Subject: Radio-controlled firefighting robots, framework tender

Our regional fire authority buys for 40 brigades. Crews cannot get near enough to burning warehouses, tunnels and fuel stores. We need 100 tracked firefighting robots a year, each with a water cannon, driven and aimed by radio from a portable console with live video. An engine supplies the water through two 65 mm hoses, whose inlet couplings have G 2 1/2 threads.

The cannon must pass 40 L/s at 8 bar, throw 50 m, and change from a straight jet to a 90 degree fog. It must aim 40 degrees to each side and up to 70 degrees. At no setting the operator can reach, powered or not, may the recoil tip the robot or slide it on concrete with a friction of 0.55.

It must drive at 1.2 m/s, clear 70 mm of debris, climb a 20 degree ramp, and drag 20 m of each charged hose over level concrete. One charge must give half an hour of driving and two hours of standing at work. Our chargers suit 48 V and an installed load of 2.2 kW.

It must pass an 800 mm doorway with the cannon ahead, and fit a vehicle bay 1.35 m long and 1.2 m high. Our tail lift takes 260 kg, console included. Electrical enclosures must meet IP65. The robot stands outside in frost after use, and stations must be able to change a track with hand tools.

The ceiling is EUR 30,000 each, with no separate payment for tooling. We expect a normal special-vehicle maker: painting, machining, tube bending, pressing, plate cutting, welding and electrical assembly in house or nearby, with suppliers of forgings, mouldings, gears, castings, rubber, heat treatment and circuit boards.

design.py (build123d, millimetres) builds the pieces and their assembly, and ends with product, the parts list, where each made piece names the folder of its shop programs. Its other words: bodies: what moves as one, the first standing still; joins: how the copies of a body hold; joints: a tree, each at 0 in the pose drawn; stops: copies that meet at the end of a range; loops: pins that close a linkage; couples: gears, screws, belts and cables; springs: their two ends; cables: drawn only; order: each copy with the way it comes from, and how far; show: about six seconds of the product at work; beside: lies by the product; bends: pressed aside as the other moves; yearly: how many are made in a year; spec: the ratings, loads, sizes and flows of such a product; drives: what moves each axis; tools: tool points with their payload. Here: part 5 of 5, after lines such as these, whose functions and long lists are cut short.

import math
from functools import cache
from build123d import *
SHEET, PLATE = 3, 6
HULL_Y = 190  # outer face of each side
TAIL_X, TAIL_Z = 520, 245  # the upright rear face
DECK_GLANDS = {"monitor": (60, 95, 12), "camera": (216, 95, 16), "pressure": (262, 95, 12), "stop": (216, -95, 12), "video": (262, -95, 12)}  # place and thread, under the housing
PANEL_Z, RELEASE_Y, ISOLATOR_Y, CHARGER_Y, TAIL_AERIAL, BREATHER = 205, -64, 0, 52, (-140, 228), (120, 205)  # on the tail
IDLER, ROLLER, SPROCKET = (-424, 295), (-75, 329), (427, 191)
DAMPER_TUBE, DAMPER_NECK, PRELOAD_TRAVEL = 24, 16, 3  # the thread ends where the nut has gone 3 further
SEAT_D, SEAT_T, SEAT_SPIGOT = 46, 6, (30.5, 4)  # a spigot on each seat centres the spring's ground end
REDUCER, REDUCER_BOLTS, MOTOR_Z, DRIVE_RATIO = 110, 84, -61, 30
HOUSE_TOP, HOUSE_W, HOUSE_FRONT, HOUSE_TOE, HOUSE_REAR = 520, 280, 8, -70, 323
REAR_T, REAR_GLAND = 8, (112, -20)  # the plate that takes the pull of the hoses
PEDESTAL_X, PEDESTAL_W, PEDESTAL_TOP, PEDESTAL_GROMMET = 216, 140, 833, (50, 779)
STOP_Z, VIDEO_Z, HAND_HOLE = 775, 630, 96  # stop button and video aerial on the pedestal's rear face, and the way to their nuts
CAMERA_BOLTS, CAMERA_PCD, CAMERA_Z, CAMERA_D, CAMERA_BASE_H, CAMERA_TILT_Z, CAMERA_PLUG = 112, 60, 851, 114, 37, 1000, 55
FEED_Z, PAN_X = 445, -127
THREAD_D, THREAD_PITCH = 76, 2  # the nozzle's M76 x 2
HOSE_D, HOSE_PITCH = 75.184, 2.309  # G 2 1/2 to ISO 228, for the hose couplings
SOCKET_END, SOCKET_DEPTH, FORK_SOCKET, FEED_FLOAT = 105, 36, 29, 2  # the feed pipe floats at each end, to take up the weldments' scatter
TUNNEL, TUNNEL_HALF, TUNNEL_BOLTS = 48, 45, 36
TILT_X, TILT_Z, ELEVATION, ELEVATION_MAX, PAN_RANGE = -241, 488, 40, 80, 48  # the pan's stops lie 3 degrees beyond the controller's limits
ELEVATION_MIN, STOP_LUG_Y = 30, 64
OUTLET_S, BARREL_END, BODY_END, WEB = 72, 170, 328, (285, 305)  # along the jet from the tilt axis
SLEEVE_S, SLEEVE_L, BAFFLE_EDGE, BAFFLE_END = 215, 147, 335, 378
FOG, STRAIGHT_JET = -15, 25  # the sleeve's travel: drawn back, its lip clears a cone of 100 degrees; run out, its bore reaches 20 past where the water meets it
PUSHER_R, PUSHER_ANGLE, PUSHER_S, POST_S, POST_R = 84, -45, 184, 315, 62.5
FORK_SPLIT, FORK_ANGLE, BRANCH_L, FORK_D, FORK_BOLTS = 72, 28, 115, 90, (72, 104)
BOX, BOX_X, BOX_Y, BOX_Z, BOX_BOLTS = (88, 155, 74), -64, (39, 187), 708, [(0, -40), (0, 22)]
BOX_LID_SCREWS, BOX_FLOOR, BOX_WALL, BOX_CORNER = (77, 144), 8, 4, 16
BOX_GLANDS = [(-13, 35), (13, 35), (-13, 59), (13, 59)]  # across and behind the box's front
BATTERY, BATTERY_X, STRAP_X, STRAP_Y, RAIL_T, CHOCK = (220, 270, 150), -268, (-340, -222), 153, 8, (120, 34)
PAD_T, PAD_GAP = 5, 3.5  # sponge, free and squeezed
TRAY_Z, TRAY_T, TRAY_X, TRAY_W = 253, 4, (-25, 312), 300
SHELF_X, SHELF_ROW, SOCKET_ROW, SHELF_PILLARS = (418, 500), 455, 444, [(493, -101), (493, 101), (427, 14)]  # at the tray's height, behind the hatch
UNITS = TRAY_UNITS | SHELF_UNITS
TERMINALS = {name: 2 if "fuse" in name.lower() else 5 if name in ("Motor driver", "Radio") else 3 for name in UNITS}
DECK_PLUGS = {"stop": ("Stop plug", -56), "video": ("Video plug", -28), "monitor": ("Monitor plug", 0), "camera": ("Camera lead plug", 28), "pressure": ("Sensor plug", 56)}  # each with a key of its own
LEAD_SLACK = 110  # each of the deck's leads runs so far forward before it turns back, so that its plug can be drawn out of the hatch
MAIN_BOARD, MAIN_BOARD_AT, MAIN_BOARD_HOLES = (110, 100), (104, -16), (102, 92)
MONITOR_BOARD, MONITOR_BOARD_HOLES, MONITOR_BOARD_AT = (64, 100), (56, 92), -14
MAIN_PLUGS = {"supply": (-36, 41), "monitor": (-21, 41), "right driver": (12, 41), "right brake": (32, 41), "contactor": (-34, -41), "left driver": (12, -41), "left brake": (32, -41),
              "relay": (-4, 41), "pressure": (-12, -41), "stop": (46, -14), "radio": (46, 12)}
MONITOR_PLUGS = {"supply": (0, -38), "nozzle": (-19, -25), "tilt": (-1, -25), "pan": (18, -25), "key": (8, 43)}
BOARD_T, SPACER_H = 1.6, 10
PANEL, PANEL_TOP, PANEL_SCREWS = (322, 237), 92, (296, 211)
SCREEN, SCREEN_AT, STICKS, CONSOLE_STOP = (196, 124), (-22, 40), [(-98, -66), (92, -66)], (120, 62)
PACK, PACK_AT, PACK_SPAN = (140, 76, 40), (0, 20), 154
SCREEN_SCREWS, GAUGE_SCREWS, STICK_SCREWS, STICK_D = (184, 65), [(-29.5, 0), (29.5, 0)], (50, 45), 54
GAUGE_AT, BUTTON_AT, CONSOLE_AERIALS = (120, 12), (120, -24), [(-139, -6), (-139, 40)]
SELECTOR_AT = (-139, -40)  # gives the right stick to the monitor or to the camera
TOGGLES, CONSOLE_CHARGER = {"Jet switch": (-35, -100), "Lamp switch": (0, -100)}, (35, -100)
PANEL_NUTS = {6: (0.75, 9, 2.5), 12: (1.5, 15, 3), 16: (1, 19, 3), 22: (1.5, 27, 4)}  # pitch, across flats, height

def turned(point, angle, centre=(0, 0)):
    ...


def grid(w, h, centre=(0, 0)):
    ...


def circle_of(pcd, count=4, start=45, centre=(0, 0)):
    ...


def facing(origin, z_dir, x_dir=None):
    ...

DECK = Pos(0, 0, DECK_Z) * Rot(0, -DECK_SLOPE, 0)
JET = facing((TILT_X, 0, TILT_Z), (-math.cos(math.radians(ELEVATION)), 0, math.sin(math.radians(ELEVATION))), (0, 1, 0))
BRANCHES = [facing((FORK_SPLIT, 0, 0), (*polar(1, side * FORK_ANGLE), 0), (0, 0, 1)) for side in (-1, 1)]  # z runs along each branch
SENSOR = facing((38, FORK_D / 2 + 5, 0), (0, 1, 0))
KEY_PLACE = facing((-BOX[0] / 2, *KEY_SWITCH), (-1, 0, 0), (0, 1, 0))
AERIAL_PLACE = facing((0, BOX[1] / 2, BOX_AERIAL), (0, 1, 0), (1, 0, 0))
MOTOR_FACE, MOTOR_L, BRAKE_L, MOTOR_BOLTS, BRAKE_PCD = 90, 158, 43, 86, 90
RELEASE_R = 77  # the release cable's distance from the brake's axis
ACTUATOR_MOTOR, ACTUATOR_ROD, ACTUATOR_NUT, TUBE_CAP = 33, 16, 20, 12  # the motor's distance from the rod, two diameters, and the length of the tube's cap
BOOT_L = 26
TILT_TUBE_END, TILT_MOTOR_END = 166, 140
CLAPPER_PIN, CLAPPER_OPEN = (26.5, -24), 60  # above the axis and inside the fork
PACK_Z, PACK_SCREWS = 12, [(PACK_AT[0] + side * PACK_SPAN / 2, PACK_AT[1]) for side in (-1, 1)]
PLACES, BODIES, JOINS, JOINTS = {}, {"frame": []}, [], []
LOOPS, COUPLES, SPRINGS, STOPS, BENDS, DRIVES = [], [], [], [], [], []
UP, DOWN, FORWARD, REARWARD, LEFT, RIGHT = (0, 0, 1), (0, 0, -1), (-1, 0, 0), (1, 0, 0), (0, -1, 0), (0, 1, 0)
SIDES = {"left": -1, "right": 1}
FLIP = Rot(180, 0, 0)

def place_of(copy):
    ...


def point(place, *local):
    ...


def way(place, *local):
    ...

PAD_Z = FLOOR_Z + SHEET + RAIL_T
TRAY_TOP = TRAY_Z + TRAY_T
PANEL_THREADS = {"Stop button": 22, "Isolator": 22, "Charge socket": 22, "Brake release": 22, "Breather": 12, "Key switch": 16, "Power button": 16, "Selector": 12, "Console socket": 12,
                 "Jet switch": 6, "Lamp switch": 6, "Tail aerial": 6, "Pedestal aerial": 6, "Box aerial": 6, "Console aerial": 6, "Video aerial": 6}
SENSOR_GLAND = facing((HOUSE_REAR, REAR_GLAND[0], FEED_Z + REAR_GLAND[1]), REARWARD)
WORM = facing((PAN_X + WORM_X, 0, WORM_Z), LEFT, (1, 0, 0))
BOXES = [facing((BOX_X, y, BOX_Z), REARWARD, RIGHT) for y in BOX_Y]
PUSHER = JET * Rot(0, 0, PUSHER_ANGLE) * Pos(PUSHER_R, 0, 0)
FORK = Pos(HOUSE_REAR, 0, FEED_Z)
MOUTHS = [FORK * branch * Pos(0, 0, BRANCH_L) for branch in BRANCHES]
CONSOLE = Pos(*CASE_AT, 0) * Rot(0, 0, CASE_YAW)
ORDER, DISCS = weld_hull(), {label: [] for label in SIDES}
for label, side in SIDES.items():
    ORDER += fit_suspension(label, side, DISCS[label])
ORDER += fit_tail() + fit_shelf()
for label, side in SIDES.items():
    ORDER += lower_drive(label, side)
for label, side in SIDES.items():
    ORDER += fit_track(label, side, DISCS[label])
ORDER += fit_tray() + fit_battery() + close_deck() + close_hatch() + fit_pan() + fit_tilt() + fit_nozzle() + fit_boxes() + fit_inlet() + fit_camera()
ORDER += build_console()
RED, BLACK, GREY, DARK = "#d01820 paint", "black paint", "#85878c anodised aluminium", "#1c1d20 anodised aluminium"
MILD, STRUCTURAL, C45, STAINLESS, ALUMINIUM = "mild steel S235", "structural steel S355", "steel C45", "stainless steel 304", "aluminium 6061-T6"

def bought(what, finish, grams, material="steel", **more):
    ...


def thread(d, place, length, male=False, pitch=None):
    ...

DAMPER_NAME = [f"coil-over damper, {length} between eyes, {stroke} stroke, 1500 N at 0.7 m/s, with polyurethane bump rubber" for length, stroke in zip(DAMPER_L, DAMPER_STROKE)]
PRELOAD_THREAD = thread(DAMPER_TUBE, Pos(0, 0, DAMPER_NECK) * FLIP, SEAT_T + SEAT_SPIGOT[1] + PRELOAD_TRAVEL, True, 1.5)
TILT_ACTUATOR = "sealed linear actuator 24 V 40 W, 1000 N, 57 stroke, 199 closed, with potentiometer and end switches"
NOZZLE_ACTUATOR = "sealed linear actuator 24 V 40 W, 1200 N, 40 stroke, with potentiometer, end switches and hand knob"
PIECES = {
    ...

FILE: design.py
    "Preload nut": bought("notched preload nut M24 x 1.5 with spring spigot", "chrome", 21, "aluminium", threads=[thread(DAMPER_TUBE, FLIP, SEAT_T + SEAT_SPIGOT[1], pitch=1.5)]),
    "Damper": bought(DAMPER_NAME[1], "chrome", 155, threads=[PRELOAD_THREAD]),
    "Damper rod": bought(DAMPER_NAME[1], "chrome", 80),
    "Bump rubber": bought(DAMPER_NAME[1], "black rubber", 11, "rubber"),
    "Front damper": bought(DAMPER_NAME[0], "chrome", 200, threads=[PRELOAD_THREAD]),
    "Front damper rod": bought(DAMPER_NAME[0], "chrome", 80),
    "Front bump rubber": bought(DAMPER_NAME[0], "black rubber", 11, "rubber"),
    "Reducer": bought("right-angle hypoid reducer 30:1, 200 N m, hollow shaft 30", "#7d8791 paint", 3600, "aluminium",
                      threads=[thread(10, Pos(*p, -PLATE), 17) for p in grid(REDUCER_BOLTS, REDUCER_BOLTS)]
                      + [thread(6, facing((-MOTOR_FACE, y, z), FORWARD), 14) for y, z in grid(MOTOR_BOLTS, MOTOR_BOLTS, (0, MOTOR_Z))]),
    "Reducer output": bought("right-angle hypoid reducer 30:1, 200 N m, hollow shaft 30", "steel", 1700),
    "Reducer input": bought("right-angle hypoid reducer 30:1, 200 N m, hollow shaft 30", "steel", 400),
    "Drive motor": bought("brushless motor 48 V 1000 W 3000 rpm with Hall sensors", "black paint", 3600, "aluminium", threads=[thread(5, Pos(*p, MOTOR_L), 12) for p in circle_of(BRAKE_PCD, 3)]),
    "Drive rotor": bought("brushless motor 48 V 1000 W 3000 rpm with Hall sensors", "steel", 1700),
    "Drive brake": bought("spring-applied brake 24 V 25 W, 8 N m, with hand release", "zinc steel", 1420),
    "Brake release": bought("sealed turn-to-lock pull handle 22 mm for two Bowden cables", "#d01820 plastic", 90, "PA6"),
    "Pan motor": bought("sealed geared DC motor 24 V 40 W, 240 rpm, 1.6 N m, with absolute multi-turn encoder on CAN", "black paint", 650),
    "Pan motor output": bought("sealed geared DC motor 24 V 40 W, 240 rpm, 1.6 N m, with absolute multi-turn encoder on CAN", "steel", 50),
    "Tilt actuator": bought(TILT_ACTUATOR, "aluminium", 620, "aluminium"),
    "Tilt rod": bought(TILT_ACTUATOR, "chrome", 110, "stainless steel"),
    "Tilt tube cap": bought(TILT_ACTUATOR, "black plastic", 8, "PA6"),
    "Tilt motor boot": bought(TILT_ACTUATOR, "black plastic", 4, "PA6"),
    "Nozzle actuator": bought(NOZZLE_ACTUATOR, "aluminium", 480, "aluminium"),
    "Nozzle knob": bought(NOZZLE_ACTUATOR, "black plastic", 20, "PA6"),
    "Nozzle tube cap": bought(NOZZLE_ACTUATOR, "black plastic", 8, "PA6"),
    "Nozzle rod": bought(NOZZLE_ACTUATOR, "chrome", 70, "stainless steel"),
    "Hose coupling": bought("65 mm fire hose inlet coupling G 2 1/2 with swing check", "aluminium", 620, "aluminium", threads=[thread(HOSE_D, Pos(0, 0, -4.15), 13.85, True, HOSE_PITCH)]),
    "Drain valve": bought("automatic drain valve M12 x 1.5, shut above 0.5 bar", RED, 40, "brass", threads=[thread(12, Pos(), 12, True)]),
    "Inlet drain": bought("automatic drain valve M12 x 1.5 with square body, shut above 0.5 bar", RED, 70, "brass", threads=[thread(12, Pos(), 12, True)]),
    "Drain socket": bought("weld boss M12 x 1.5, 32 x 18", RED, 78, STAINLESS, threads=[thread(12, Pos(), 18)]),
    "Pressure sensor": bought("pressure transmitter 16 bar, 24 V, 4 to 20 mA, M12 x 1.5, with plug", "stainless steel", 60, "stainless steel", threads=[thread(12, Pos(), 12, True)]),
    "Clapper": bought("65 mm fire hose inlet coupling G 2 1/2 with swing check", "stainless steel", 55, "stainless steel"),
    "Camera base": bought("sealed pan-and-tilt camera 12 V 15 W with two stepper motor axes", "#e6e6de paint", 550, "aluminium", threads=[thread(5, Pos(*p) * FLIP, 12) for p in circle_of(CAMERA_PCD)]),
    "Camera yoke": bought("sealed pan-and-tilt camera 12 V 15 W with two stepper motor axes", "#e6e6de paint", 650, "aluminium"),
    "Camera ball": bought("sealed pan-and-tilt camera 12 V 15 W with two stepper motor axes", "#e6e6de paint", 450, "aluminium"),
    "Camera window": bought("sealed pan-and-tilt camera 12 V 15 W with two stepper motor axes", "#14161c plastic", 10, "glass"),
    "Lamp window": bought("sealed pan-and-tilt camera 12 V 15 W with two stepper motor axes", "#14161c plastic", 3, "glass"),
    "Camera plug": bought("sealed pan-and-tilt camera 12 V 15 W with two stepper motor axes", "#2c2e33 plastic", 30, "PA6"),
    "Battery": bought("lithium battery pack 48 V 40 Ah with protection board and thermistor", "#2a4f9c plastic", 18000, "ABS"),
    "Motor driver": bought("brushless motor driver 48 V 60 A with CAN", DARK, 650, "aluminium"),
    "Converter 24 V": bought("converter 48 V to 24 V 20 A", "aluminium", 500, "aluminium"),
    "Logic converter": bought("short-circuit-proof converter 48 V to 24 V 5 A", "aluminium", 140, "aluminium"),
    "Converter 12 V": bought("converter 48 V to 12 V 5 A", "aluminium", 120, "aluminium"),
    "Radio": bought("radio 12 V 6 W for commands on 2.4 GHz and video on 5.8 GHz", "#4b5058 paint", 140, "aluminium"),
    "Contactor": bought("contactor 48 V 150 A with precharge resistor, coil 24 V", "black plastic", 330, "PBT-GF30"),
    "Fuse holder": bought("fuse holder with fuse 58 V 125 A", "black plastic", 60, "PA6"),
    "Branch fuse": bought("fuse holder with fuse 58 V 20 A", "black plastic", 20, "PA6"),
    "Monitor fuse": bought("fuse holder with fuse 32 V 10 A", "black plastic", 20, "PA6"),
    "Receiver fuse": bought("fuse holder with fuse 32 V 2 A", "black plastic", 20, "PA6"),
    "Monitor relay": bought("plug-in relay 24 V 30 A DC with its socket, coil 24 V", "black plastic", 55, "PA6"),
    "Gap pad": bought("soft thermal pad 60 x 12 x 2, 3 W/m K, adhesive on one face", "#8fa3b8 rubber", 4, "silicone"),
    "Stop button": bought("sealed emergency stop switch 22 mm, breaking contact 24 V 10 A", "#d01820 plastic", 45, "PA6"),
    "Isolator": bought("battery isolator switch 48 V 150 A", "black plastic", 90, "PA6"),
    "Charge socket": bought("capped charge socket 58 V 15 A", "black plastic", 35, "PA6"),
    "Tail aerial": bought("elbow aerial 2.4 GHz", "black plastic", 12, "TPE"),
    "Pedestal aerial": bought("elbow aerial 5.8 GHz", "black plastic", 12, "TPE"),
    "Box aerial": bought("stub aerial 2.4 GHz, 76 long", "black plastic", 12, "ABS"),
    **{name: bought(f"sealed panel socket M12 x 1.5 with its keyed plug, {poles}", "black plastic", 35, "PA6", threads=[thread(12, Pos(), 8, True)])
       for name, poles in (("Monitor plug", "5 poles, 16 A"), ("Stop plug", "2 poles, 12 A"), ("Camera lead plug", "8 poles, 2 A"), ("Sensor plug", "3 poles, 4 A"), ("Video plug", "coaxial, to 6 GHz"))},
    "Breather": bought("membrane vent M12 x 1.5, IP67", "black plastic", 3, "PA6"),
    "Key switch": bought("key switch 16 mm, 24 V 5 A", "chrome", 30, "zinc"),
    "Receiver": bought("second command radio 2.4 GHz, 24 V, with CAN", "#4b5058 plastic", 70, "ABS"),
    "Console case": bought("moulded carrying case 350 x 265 x 150 with brass thread inserts", "#1e1f22 plastic", 1150, "PP", threads=[thread(4, Pos(*p, PANEL_TOP - SHEET), 10) for p in grid(*PANEL_SCREWS)]
                           + [thread(4, Pos(*p, PACK_Z), 8) for p in PACK_SCREWS]),
    "Console lid": bought("moulded carrying case 350 x 265 x 150 with brass thread inserts", "#1e1f22 plastic", 600, "PP"),
    "Console pack": bought("console radio 2.4 and 5.8 GHz with its protected 12 V battery pack", "#2a4f9c plastic", 650, "ABS"),
    "Screen": bought("7 inch video screen 12 V", "#2b2f38 plastic", 350, "ABS"),
    "Battery gauge": bought("battery gauge 12 V", "#55585e plastic", 20, "ABS"),
    "Joystick": bought("two-axis Hall joystick", "black plastic", 60, "PA6", threads=[thread(3, Pos(*p, -SHEET), 7) for p in grid(*STICK_SCREWS)]),
    "Selector": bought("rotary selector switch 12 mm, two positions, with knob", "black plastic", 15, "PA6"),
    "Jet switch": bought("toggle switch 6 mm, sprung to the middle from both sides", "chrome", 5, "brass"),
    "Lamp switch": bought("toggle switch 6 mm, on and off", "chrome", 5, "brass"),
    "Console socket": bought("capped charge socket 12 mm, 12.6 V 3 A", "black plastic", 8, "PA6"),
    "Power button": bought("latching push switch 16 mm", "black plastic", 12, "PA6"),
    "Console aerial": bought("stub aerial 2.4 GHz", "#2f5fc0 plastic", 10, "ABS"),
    "Video aerial": bought("patch aerial 5.8 GHz", "black plastic", 15, "ABS"),
}


def waterway_thread(place, male):
    return thread(THREAD_D, place, 13.85 if male else 15.45, male, THREAD_PITCH)


for name, d in PANEL_THREADS.items():
    PIECES[name]["threads"] = [thread(d, Pos(), 12, True, PANEL_NUTS[d][0])]
PIECES["Inlet fork"]["threads"] = [thread(HOSE_D, branch * Pos(0, 0, BRANCH_L), 15.45, pitch=HOSE_PITCH) for branch in BRANCHES]
PIECES["Outlet elbow"]["threads"] = [waterway_thread(Pos(0, 0, OUTLET_S + 18), True)]
PIECES["Nozzle barrel"]["threads"] = [waterway_thread(Pos(0, 0, OUTLET_S) * FLIP, False), waterway_thread(Pos(0, 0, BARREL_END), False)]
PIECES["Nozzle body"]["threads"] = [waterway_thread(Pos(0, 0, BARREL_END - 18) * FLIP, True)]


def via(place, heading=None, body="frame"):
    """A point of a cable: a place whose z is the cable's way, or a spot and a heading."""
    if heading is None:
        return [body, point(place), way(place)]
    return [body, [round(v, 3) for v in Vector(place)], [round(v, 4) for v in Vector(heading).normalized()]]


def local(frame, spot, heading, body="frame"):
    return via(point(frame, *spot), way(frame, *heading), body)


def cable(d, *points, finish="black rubber"):
    return {"d": d, "finish": finish, "through": list(points)}


def rise(start, toward, high, d):
    """Up from a terminal, and over at a height toward another spot."""
    run = Vector(toward[0] - start[0], toward[1] - start[1])
    reach = min(max(high - start[2], 4 * d), run.length / 2)
    return [via(start, UP), via(Vector(*start[:2], high) + run.normalized() * reach, run)]


def backward(points):
    return [[body, spot, [-v for v in heading]] for body, spot, heading in points[::-1]]


def arch(d, start, end, high, **more):
    up, down = rise(start, end, high, d), backward(rise(end, start, high, d))
    return cable(d, *up, *down[math.dist(up[1][1], down[0][1]) < 2 * d :], **more)


def off_shelf(start, lane):
    """Up from a terminal on the shelf, over its front edge, and down between the reducers."""
    x, y, z = start
    return [via(start, UP), via((x - 28, (y + lane) / 2, z + 28), (-28, lane - y, 0)), via((x - 58, lane, z - 8), DOWN)]


def to_tail(d, start, end, **more):
    """From a point over the gap between tray and shelf, down into the back of a fitting in the tail."""
    return cable(d, *start, via((start[-1][1][0] + 55, end[1], end[2]), REARWARD), via(end, REARWARD), **more)


def under_socket(name):
    """The tail of a socket on the shelf, down and forward."""
    y = DECK_PLUGS[name][1]
    return [via((SOCKET_ROW, y, TRAY_TOP - 8), DOWN), via((SOCKET_ROW - 24, y, TRAY_TOP - 32), FORWARD)]


def from_socket(d, name, end, lane, high):
    """From a socket on the shelf, up between the motors and over the tray to a terminal."""
    over = (TRAY_X[1] - 10, lane, high)
    return cable(d, *under_socket(name), via(over, FORWARD), *backward(rise(end, over, high, d)))


def terminal(name, k, copy=0):
    places, (length, width, height), _ = UNITS[name]
    (x, y), count = places[copy], TERMINALS[name]
    return x + 7 - length / 2, y + math.copysign((width - 6) / count, y) * (k - (count - 1) / 2), TRAY_TOP + height


def main_plug(name):
    return *turned(MAIN_PLUGS[name], 0, MAIN_BOARD_AT), TRAY_TOP + SPACER_H + BOARD_T


def from_pack(y, run):
    """A lead of the battery leaves it rearward, and rises behind the cross members."""
    run["through"].insert(0, via((BATTERY_X + BATTERY[0] / 2 + 12, y, PAD_Z + PAD_GAP + BATTERY[2] - 40), REARWARD))
    return run


def hull_cables():
    red = {"finish": "red rubber"}
    pack = lambda y: (TRAY_X[0] - 18, y, TRAY_TOP + 12)
    back = lambda y, behind=34, z=PANEL_Z: (TAIL_X - behind, y, z)
    live, switched, coil_ends = (terminal("Contactor", k) for k in range(3))
    feed, out, relay_coil = (terminal("Monitor relay", k) for k in (2, 0, 1))
    pole = lambda way: back(ISOLATOR_Y, z=PANEL_Z + 5 * way)
    over_tray = lambda d, start, lane, high: [*rise(start, (start[0] + 120, lane), high, d), via((TRAY_X[1] - 10, lane, high), REARWARD), via((TRAY_X[1] + 46, lane, TRAY_TOP + 14), DOWN)]
    runs = [from_pack(-16, arch(8, pack(-16), terminal("Fuse holder", 1), 320, **red)), to_tail(8, off_shelf(terminal("Fuse holder", 0), -14), pole(1), **red), to_tail(8, over_tray(8, live, -14, 341), pole(-1), **red),
            from_pack(0, arch(4, pack(0), terminal("Branch fuse", 1, 1), 312, **red)), to_tail(4, off_shelf(terminal("Branch fuse", 0, 1), 42), back(CHARGER_Y + 5, 26), **red),
            from_pack(16, to_tail(4, over_tray(4, pack(16), 42, 334), back(CHARGER_Y - 5, 26))), to_tail(4, off_shelf(terminal("Branch fuse", 1), -42), pole(-1), **red),
            arch(5, terminal("Logic converter", 2), main_plug("supply"), 312), arch(4, terminal("Converter 12 V", 2), terminal("Radio", 0), 312),
            arch(4, coil_ends, main_plug("contactor"), 330), arch(3, main_plug("radio"), terminal("Radio", 2), 296)]
    for name in ("Converter 24 V", "Logic converter", "Converter 12 V"):
        runs += [arch(4, terminal("Branch fuse", 0), terminal(name, 0), 326, **red), from_pack(16, arch(4, pack(16), terminal(name, 1), 324))]
    runs += [arch(4, terminal("Converter 24 V", 2), terminal(name, 1), 318, **red) for name in ("Monitor fuse", "Receiver fuse")]
    runs += [cable(3, *off_shelf(start, lane), *backward(under_socket("monitor")), **red) for start, lane in ((out, 2), (terminal("Receiver fuse", 0), 6))]
    runs += [arch(3, terminal("Monitor fuse", 0), feed, 306, **red), arch(3, main_plug("relay"), relay_coil, 310), from_socket(3, "monitor", terminal("Converter 24 V", 1), 6, 322),
             from_socket(3, "monitor", main_plug("monitor"), 0, 304), from_socket(7, "camera", terminal("Radio", 3), 28, 310), from_socket(6, "stop", main_plug("stop"), -42, 306),
             from_socket(3, "video", terminal("Radio", 4), -30, 298), from_socket(4, "pressure", main_plug("pressure"), 44, 300)]
    aerial_y, aerial_z = TAIL_AERIAL
    runs.append(cable(3, *over_tray(3, terminal("Radio", 1), -24, 312), via((SHELF_X[0], -42, TRAY_Z - 12), REARWARD), via((SHELF_X[1] - 22, -42, TRAY_Z - 12), REARWARD),
                      via((SHELF_X[1] + 6, -76, TRAY_Z - 18), LEFT), via((SHELF_X[1] + 6, -100, TRAY_Z - 18), LEFT), via((SHELF_X[1] - 6, aerial_y + 14, aerial_z), LEFT), via(back(aerial_y, 12, aerial_z), REARWARD)))
    for k, (label, side) in enumerate(SIDES.items()):
        plus, minus, phases, hall, bus = (terminal("Motor driver", n, k) for n in range(5))
        rear = SPROCKET[0] - MOTOR_FACE - MOTOR_L
        on_drive = lambda x, r: (x, side * (HULL_Y + MOTOR_Z + 34), SPROCKET[1] + math.sqrt(r**2 - 34**2))
        runs += [arch(7, switched, plus, 342, **red), from_pack(16, arch(7, pack(16), minus, 330)), arch(9, phases, on_drive(rear + 20, 50), 340), arch(5, hall, on_drive(rear + 7, 50), 326),
                 arch(4, main_plug(f"{label} driver"), bus, 320), arch(4, main_plug(f"{label} brake"), on_drive(rear - 30, 51.5), 300)]
        lane = side * (HULL_Y + MOTOR_Z - RELEASE_R)
        runs.append(cable(5, via((rear, lane, SPROCKET[1]), REARWARD), via((TRAY_X[1], lane, SPROCKET[1]), REARWARD), via(back(RELEASE_Y + 4 * side), REARWARD)))  # Bowden cable of the brake's release
    return runs


def through_deck(name):
    """Down through a gland of the deck."""
    along, y, _ = DECK_GLANDS[name]
    return [local(DECK, (along, y, z), DOWN) for z in (30, -10)]


def deck_lead(name):
    """Down through its gland, forward in a slack bight that lies on the harness, and back to its plug behind the hatch."""
    along, y, _ = DECK_GLANDS[name]
    lane, below = DECK_PLUGS[name][1], -34
    tip = max(along - LEAD_SLACK, TRAY_X[0])
    bight = [local(DECK, (along - 24, y, below), FORWARD), local(DECK, (tip + 24, y, below), FORWARD), local(DECK, (tip, (y + lane) / 2, below), LEFT if y > 0 else RIGHT), local(DECK, (tip + 24, lane, below), REARWARD)]
    return [*through_deck(name), *bight, via((SOCKET_ROW - 24, lane, TRAY_TOP + 62), REARWARD), via((SOCKET_ROW, lane, TRAY_TOP + 38), DOWN)]


def through_gland(box, k, length=24):
    """Inward through a gland of a control box."""
    x, z = BOX_GLANDS[k]
    return [local(BOXES[box], (x, y - BOX[1] / 2, z), (0, 1, 0), "pan") for y in (-length, 8)]


def monitor_plug(name):
    x, y = MONITOR_PLUGS[name]
    return local(BOXES[0], (x, y + MONITOR_BOARD_AT, BOX_FLOOR + SPACER_H + BOARD_T), DOWN, "pan")


def monitor_cables():
    on_pan = lambda spot, heading: via(spot, heading, "pan")
    receiver = lambda k: local(BOXES[1], (BOX_GLANDS[k][0], MONITOR_BOARD_AT - 35, BOX_GLANDS[k][1]), (0, 1, 0), "pan")
    supply = [*backward(deck_lead("monitor")), via((30, 62, 440), (-1, -0.3, 0.5)), via((-24, 62, 452), (-1, 0.3, 0)),
              via((-70, 70, 444), (-1, 0.4, -0.2)), via((-92, 104, 430), (0.1, 1, -0.4)), *through_gland(1, 0, 40), receiver(0)]
    link = [*backward([*through_gland(1, 1), receiver(1)]), on_pan((-16, 160, 548), LEFT), on_pan((-20, 66, 548), LEFT), *through_gland(0, 0), monitor_plug("supply")]
    motor_end = TUNNEL_HALF + 128
    pan = [local(WORM, (0, 0, -motor_end), DOWN, "pan"), on_pan((-40, motor_end + 46, 552), (1, 0, -0.3)), on_pan((-4, motor_end + 4, 536), LEFT), on_pan((-22, 96, 545), (-0.2, -1, 0.3)),
           *through_gland(0, 1), monitor_plug("pan")]
    on_actuator = lambda spot, heading: local(place_of("Tilt actuator-1"), spot, heading, "actuator")
    boot = TILT_MOTOR_END + BOOT_L
    tilt = [on_actuator((0, ACTUATOR_MOTOR, boot), UP), on_actuator((-8, ACTUATOR_MOTOR + 16, boot + 22), (-0.45, 0.89, 0)), on_actuator((-16, ACTUATOR_MOTOR + 32, boot), DOWN),
            on_actuator((-16, ACTUATOR_MOTOR + 26, 40), DOWN), on_pan((0, 126, 584), (0, -1, -0.4)), on_pan((-5, 80, 572), LEFT), *through_gland(0, 3), monitor_plug("tilt")]
    nozzle = [local(PUSHER, (0, ACTUATOR_MOTOR + 16, PUSHER_S + 4), (0, 1, 0), "tilt"), via((TILT_X - 163, 122, TILT_Z + 45), DOWN, "tilt"), on_pan((TILT_X - 122, 130, TILT_Z - 28), REARWARD),
              on_pan((TILT_X - 62, 144, TILT_Z + 26), (0.5, 0.1, 1)), on_pan((TILT_X + 6, 156, TILT_Z + 50), (1, 0, -0.1)), on_pan((PAN_X + 30, 140, 530), (1, -0.4, 0)), on_pan((-20, 44, 545), (0.5, -0.6, 0.5)),
              *through_gland(0, 2), monitor_plug("nozzle")]
    key_lead = [local(BOXES[0] * KEY_PLACE, (0, 0, -18), DOWN, "pan"), monitor_plug("key")]
    aerial_lead = [local(BOXES[1] * AERIAL_PLACE, (0, 0, -12), DOWN, "pan"), local(BOXES[1], (0, MONITOR_BOARD_AT + 35, 30), (0, -1, 0), "pan")]
    return [cable(6, *supply), cable(6, *link), cable(5, *pan), cable(5, *tilt), cable(5, *nozzle), cable(3, *key_lead), cable(3, *aerial_lead)]


def housing_cables():
    """Camera, stop button and video aerial, down the pedestal and past the feed pipe; and the pressure sensor."""
    plug, eyelet = place_of("Camera plug-1"), place_of("Pedestal grommet-1")
    down = lambda dx, side: [via((PEDESTAL_X + dx, side * 16, HOUSE_TOP), (0, side * 0.3, -1)), via((PEDESTAL_X + 2 * dx, side * 72, FEED_Z), (0, side * 0.4, -1))]
    camera = [via(plug * Pos(0, 0, 48)), via((PEDESTAL_X + 74, 122, 820), (-0.2, 0, -1)), local(eyelet, (0, 0, 6), DOWN), local(eyelet, (0, 0, -8), DOWN), via((PEDESTAL_X + 16, 26, 720), DOWN),
              *down(0, 1), *deck_lead("camera")]
    stop = [local(place_of("Stop button-1"), (0, 0, -34), DOWN), via((PEDESTAL_X, -12, STOP_Z - 50), DOWN), *down(0, -1), *deck_lead("stop")]
    video = [local(place_of("Pedestal aerial-1"), (0, 0, -12), DOWN), via((PEDESTAL_X + 20, -8, VIDEO_Z - 40), DOWN), *down(14, -1), *deck_lead("video")]
    pressure = [via(FORK * SENSOR * Pos(0, 0, 36)), *[local(SENSOR_GLAND, (0, 0, z), DOWN) for z in (26, -REAR_T - 6)], *deck_lead("pressure")]
    return [cable(7, *camera), cable(6, *stop), cable(3, *video), cable(4, *pressure)]


def console_cables():
    (x, y), (w, d, h) = PACK_AT, PACK
    under = lambda spot, depth: local(CONSOLE, (*spot, PANEL_TOP - depth), UP)
    edge = lambda dx, dy, heading: local(CONSOLE, (x + dx, y + dy, PACK_Z + h / 2), heading)
    runs = [(local(CONSOLE, (*SCREEN_AT, PACK_Z + h), UP), under(SCREEN_AT, 22))]
    runs += [(edge(side * (w / 2 - 20), -d / 2, (0, -1, 0)), under(stick, 30)) for side, stick in zip((-1, 1), STICKS)]
    runs += [(edge(w / 2, dy, (1, 0, 0)), under(spot, depth)) for dy, spot, depth in ((28, CONSOLE_STOP, 34), (-8, GAUGE_AT, 14), (-28, BUTTON_AT, 22))]
    runs += [(edge(-w / 2, spot[1] - y, (-1, 0, 0)), under(spot, 12)) for spot in CONSOLE_AERIALS]
    runs += [(edge(-w / 2, -34, (-1, 0, 0)), under(SELECTOR_AT, 20))]
    runs += [(edge(spot[0], -d / 2, (0, -1, 0)), under(spot, depth)) for spot, depth in (*[(spot, 18) for spot in TOGGLES.values()], (CONSOLE_CHARGER, 16))]
    return [cable(3, *run) for run in runs]


# Supply rails; every fuse is on the shelf behind the hatch, and the pack's own protection guards its leads up to there
#   48 V, 112 A peak: battery - fuse 125 A - isolator - contactor - both motor drivers, in 16 and 10 mm2; each driver's minus returns to the battery.
#   48 V, 15 A: charge socket - fuse 20 A - battery, in 2.5 mm2, with its own minus.
#   48 V, 8 A: isolator - fuse 20 A - the three converters, in 2.5 mm2; each converter's minus returns to the battery.
#   24 V, 2.7 A: logic converter, limited to 5 A - main board - controller, pressure sensor, and through the stop button the coils of contactor, brakes and monitor relay.
#   24 V, 5.9 A rated and 7.7 A peak: converter 20 A - fuse 10 A - monitor relay 30 A - plugs of 16 A - monitor board, in 1 mm2. None of it passes the main board or the key switch.
#   24 V, 0.2 A: converter 20 A - fuse 2 A - second receiver, on a core of its own that no stop switches off.
#   12 V, 5 A: converter - radio - camera.
#   3.3 V, 0.5 A: a step-down module on each board.
#   12 V, 2 A: the console's own pack, charged through the socket in its panel - screen, gauge, sticks and switches.
# CAN: three separate buses, each on its own controller port, with transceivers that bear 60 V
#   Drive bus, inside the hull: main board - both motor drivers. Monitor bus: main board - second receiver - monitor board. Encoder bus: monitor board - pan encoder.
#   The drive bus has a TVS array at each plug; the two outside buses have resettable fuses and clamps. A crushed or burnt outside cable takes only its own bus and fuse, and the robot still drives on the tail aerial.
# Motors, brakes and sensors
#   Track motors, 25 A rated and 56 A peak each: a 60 A driver each, by a three-core 6 mm2 cable and a Hall cable.
#   Track brakes, 1.05 A each, contactor coil, 0.3 A, and the monitor relay's coil, 0.1 A: a switch each on the main board, by two-core cables. For towing, the handle on the tail pulls both brakes off.
#   Stop button on the pedestal, by a two-core cable: it opens the contactor and the monitor relay, and lets the brakes fall in.
#   On the console's stop button, or a lost link, the controller drops the same coils; both receivers stay on and hear the reset. The water is shut off at the pump.
#   Monitor: both 24 V cores, their minus and CAN rise through a deck gland to the plug on the receiver box; the switched core and CAN go on to the driver box, whose key switch enables the bridges with 3 mA.
#   Pan motor 2.5 A, with its absolute encoder on 24 V and CAN: a bridge of 0.2 ohm, limited to 2.9 A, by a six-core cable.
#   Tilt and nozzle actuators, 1.7 A each, with end switches and a potentiometer: the same bridge, limited to 2.4 A, and an analogue input each, by five-core cables.
#   Pressure sensor in the inlet, read out on the console: a current-limited 4 to 20 mA input on the main board, by a two-core cable. The tilt's low stop guards against the recoil, with or without power.
#   Camera with its lamp and stepper drives: power, video and control in one cable from the radio, through the pedestal.
# Radio and console
#   Commands, 2.4 GHz: console aerial - tail aerial and radio, or box aerial and the second receiver, which stands higher. Video, 5.8 GHz: pedestal aerial - the console's video aerial.
#   The left stick drives; the right one aims the monitor or the camera, as the selector stands; one toggle runs the sleeve between fog and jet, the other switches the lamp.
CABLES = hull_cables() + monitor_cables() + housing_cables() + console_cables()


product = {
    "name": "Tracked firefighting robot",
    "yearly": 100,
    "pieces": PIECES,
    "bodies": BODIES,
    # Threads are locked and sealed with anaerobic compound, and the flanges on the hull's sides are bedded in it; neither is listed as a join
    "joins": JOINS,
    "joints": JOINTS,
    "loops": LOOPS,
    "couples": COUPLES,
    "springs": SPRINGS,
    "stops": STOPS,
    "bends": BENDS,
    "drives": DRIVES,
    "tools": [{"on": "Baffle-1", "at": point(JET, 0, 0, BAFFLE_END), "payload_kg": 1}],  # the water that fills the nozzle
    "cables": CABLES,
    "order": ORDER,
    "beside": ["Console case-1"],
    "show": [
        {"move": {"left sprocket": -240, "right sprocket": -240, "camera pan": 50}, "seconds": 1.5},
        {"move": {"pan": 40, "tilt": 35, "sleeve": STRAIGHT_JET, "camera pan": -40, "camera tilt": 45}, "seconds": 1.5},
        {"move": {"pan": -40, "tilt": ELEVATION_MIN - ELEVATION, "sleeve": FOG, "camera tilt": -10}, "seconds": 2},
        {"move": {"pan": 0, "tilt": 0, "sleeve": 0, "camera pan": 0, "camera tilt": 0}, "seconds": 1.2},
    ],
    "spec": {
        "grams": 205000,
        "volts": 48,
        "watts": 2200,
        "ip": 65,
        "flows": [{"of": "water", "bar": 8, "in": point(MOUTHS[0], 0, 0, 40), "out": point(JET, 48, 0, SLEEVE_S + SLEEVE_L - 10), "open": {"left clapper": CLAPPER_OPEN, "sleeve": 0}, "shut": {"left clapper": 0}}],
        "loads": [
            {"on": "Baffle-1", "newtons": 1600, "way": way(JET, 0, 0, -1)},  # recoil at 40 L/s and 8 bar
            {"on": "Monitor base-1", "newtons": 4000, "way": list(FORWARD), "at": [PAN_X + SOCKET_END, 0, FEED_Z]},  # pressure and momentum in the sliding feed pipe
            *[{"in": f"{name}-1", "bar": 8} for name in ("Inlet fork", "Feed pipe", "Monitor base", "Riser bend", "Outlet elbow", "Nozzle barrel")],
        ],
    },
}
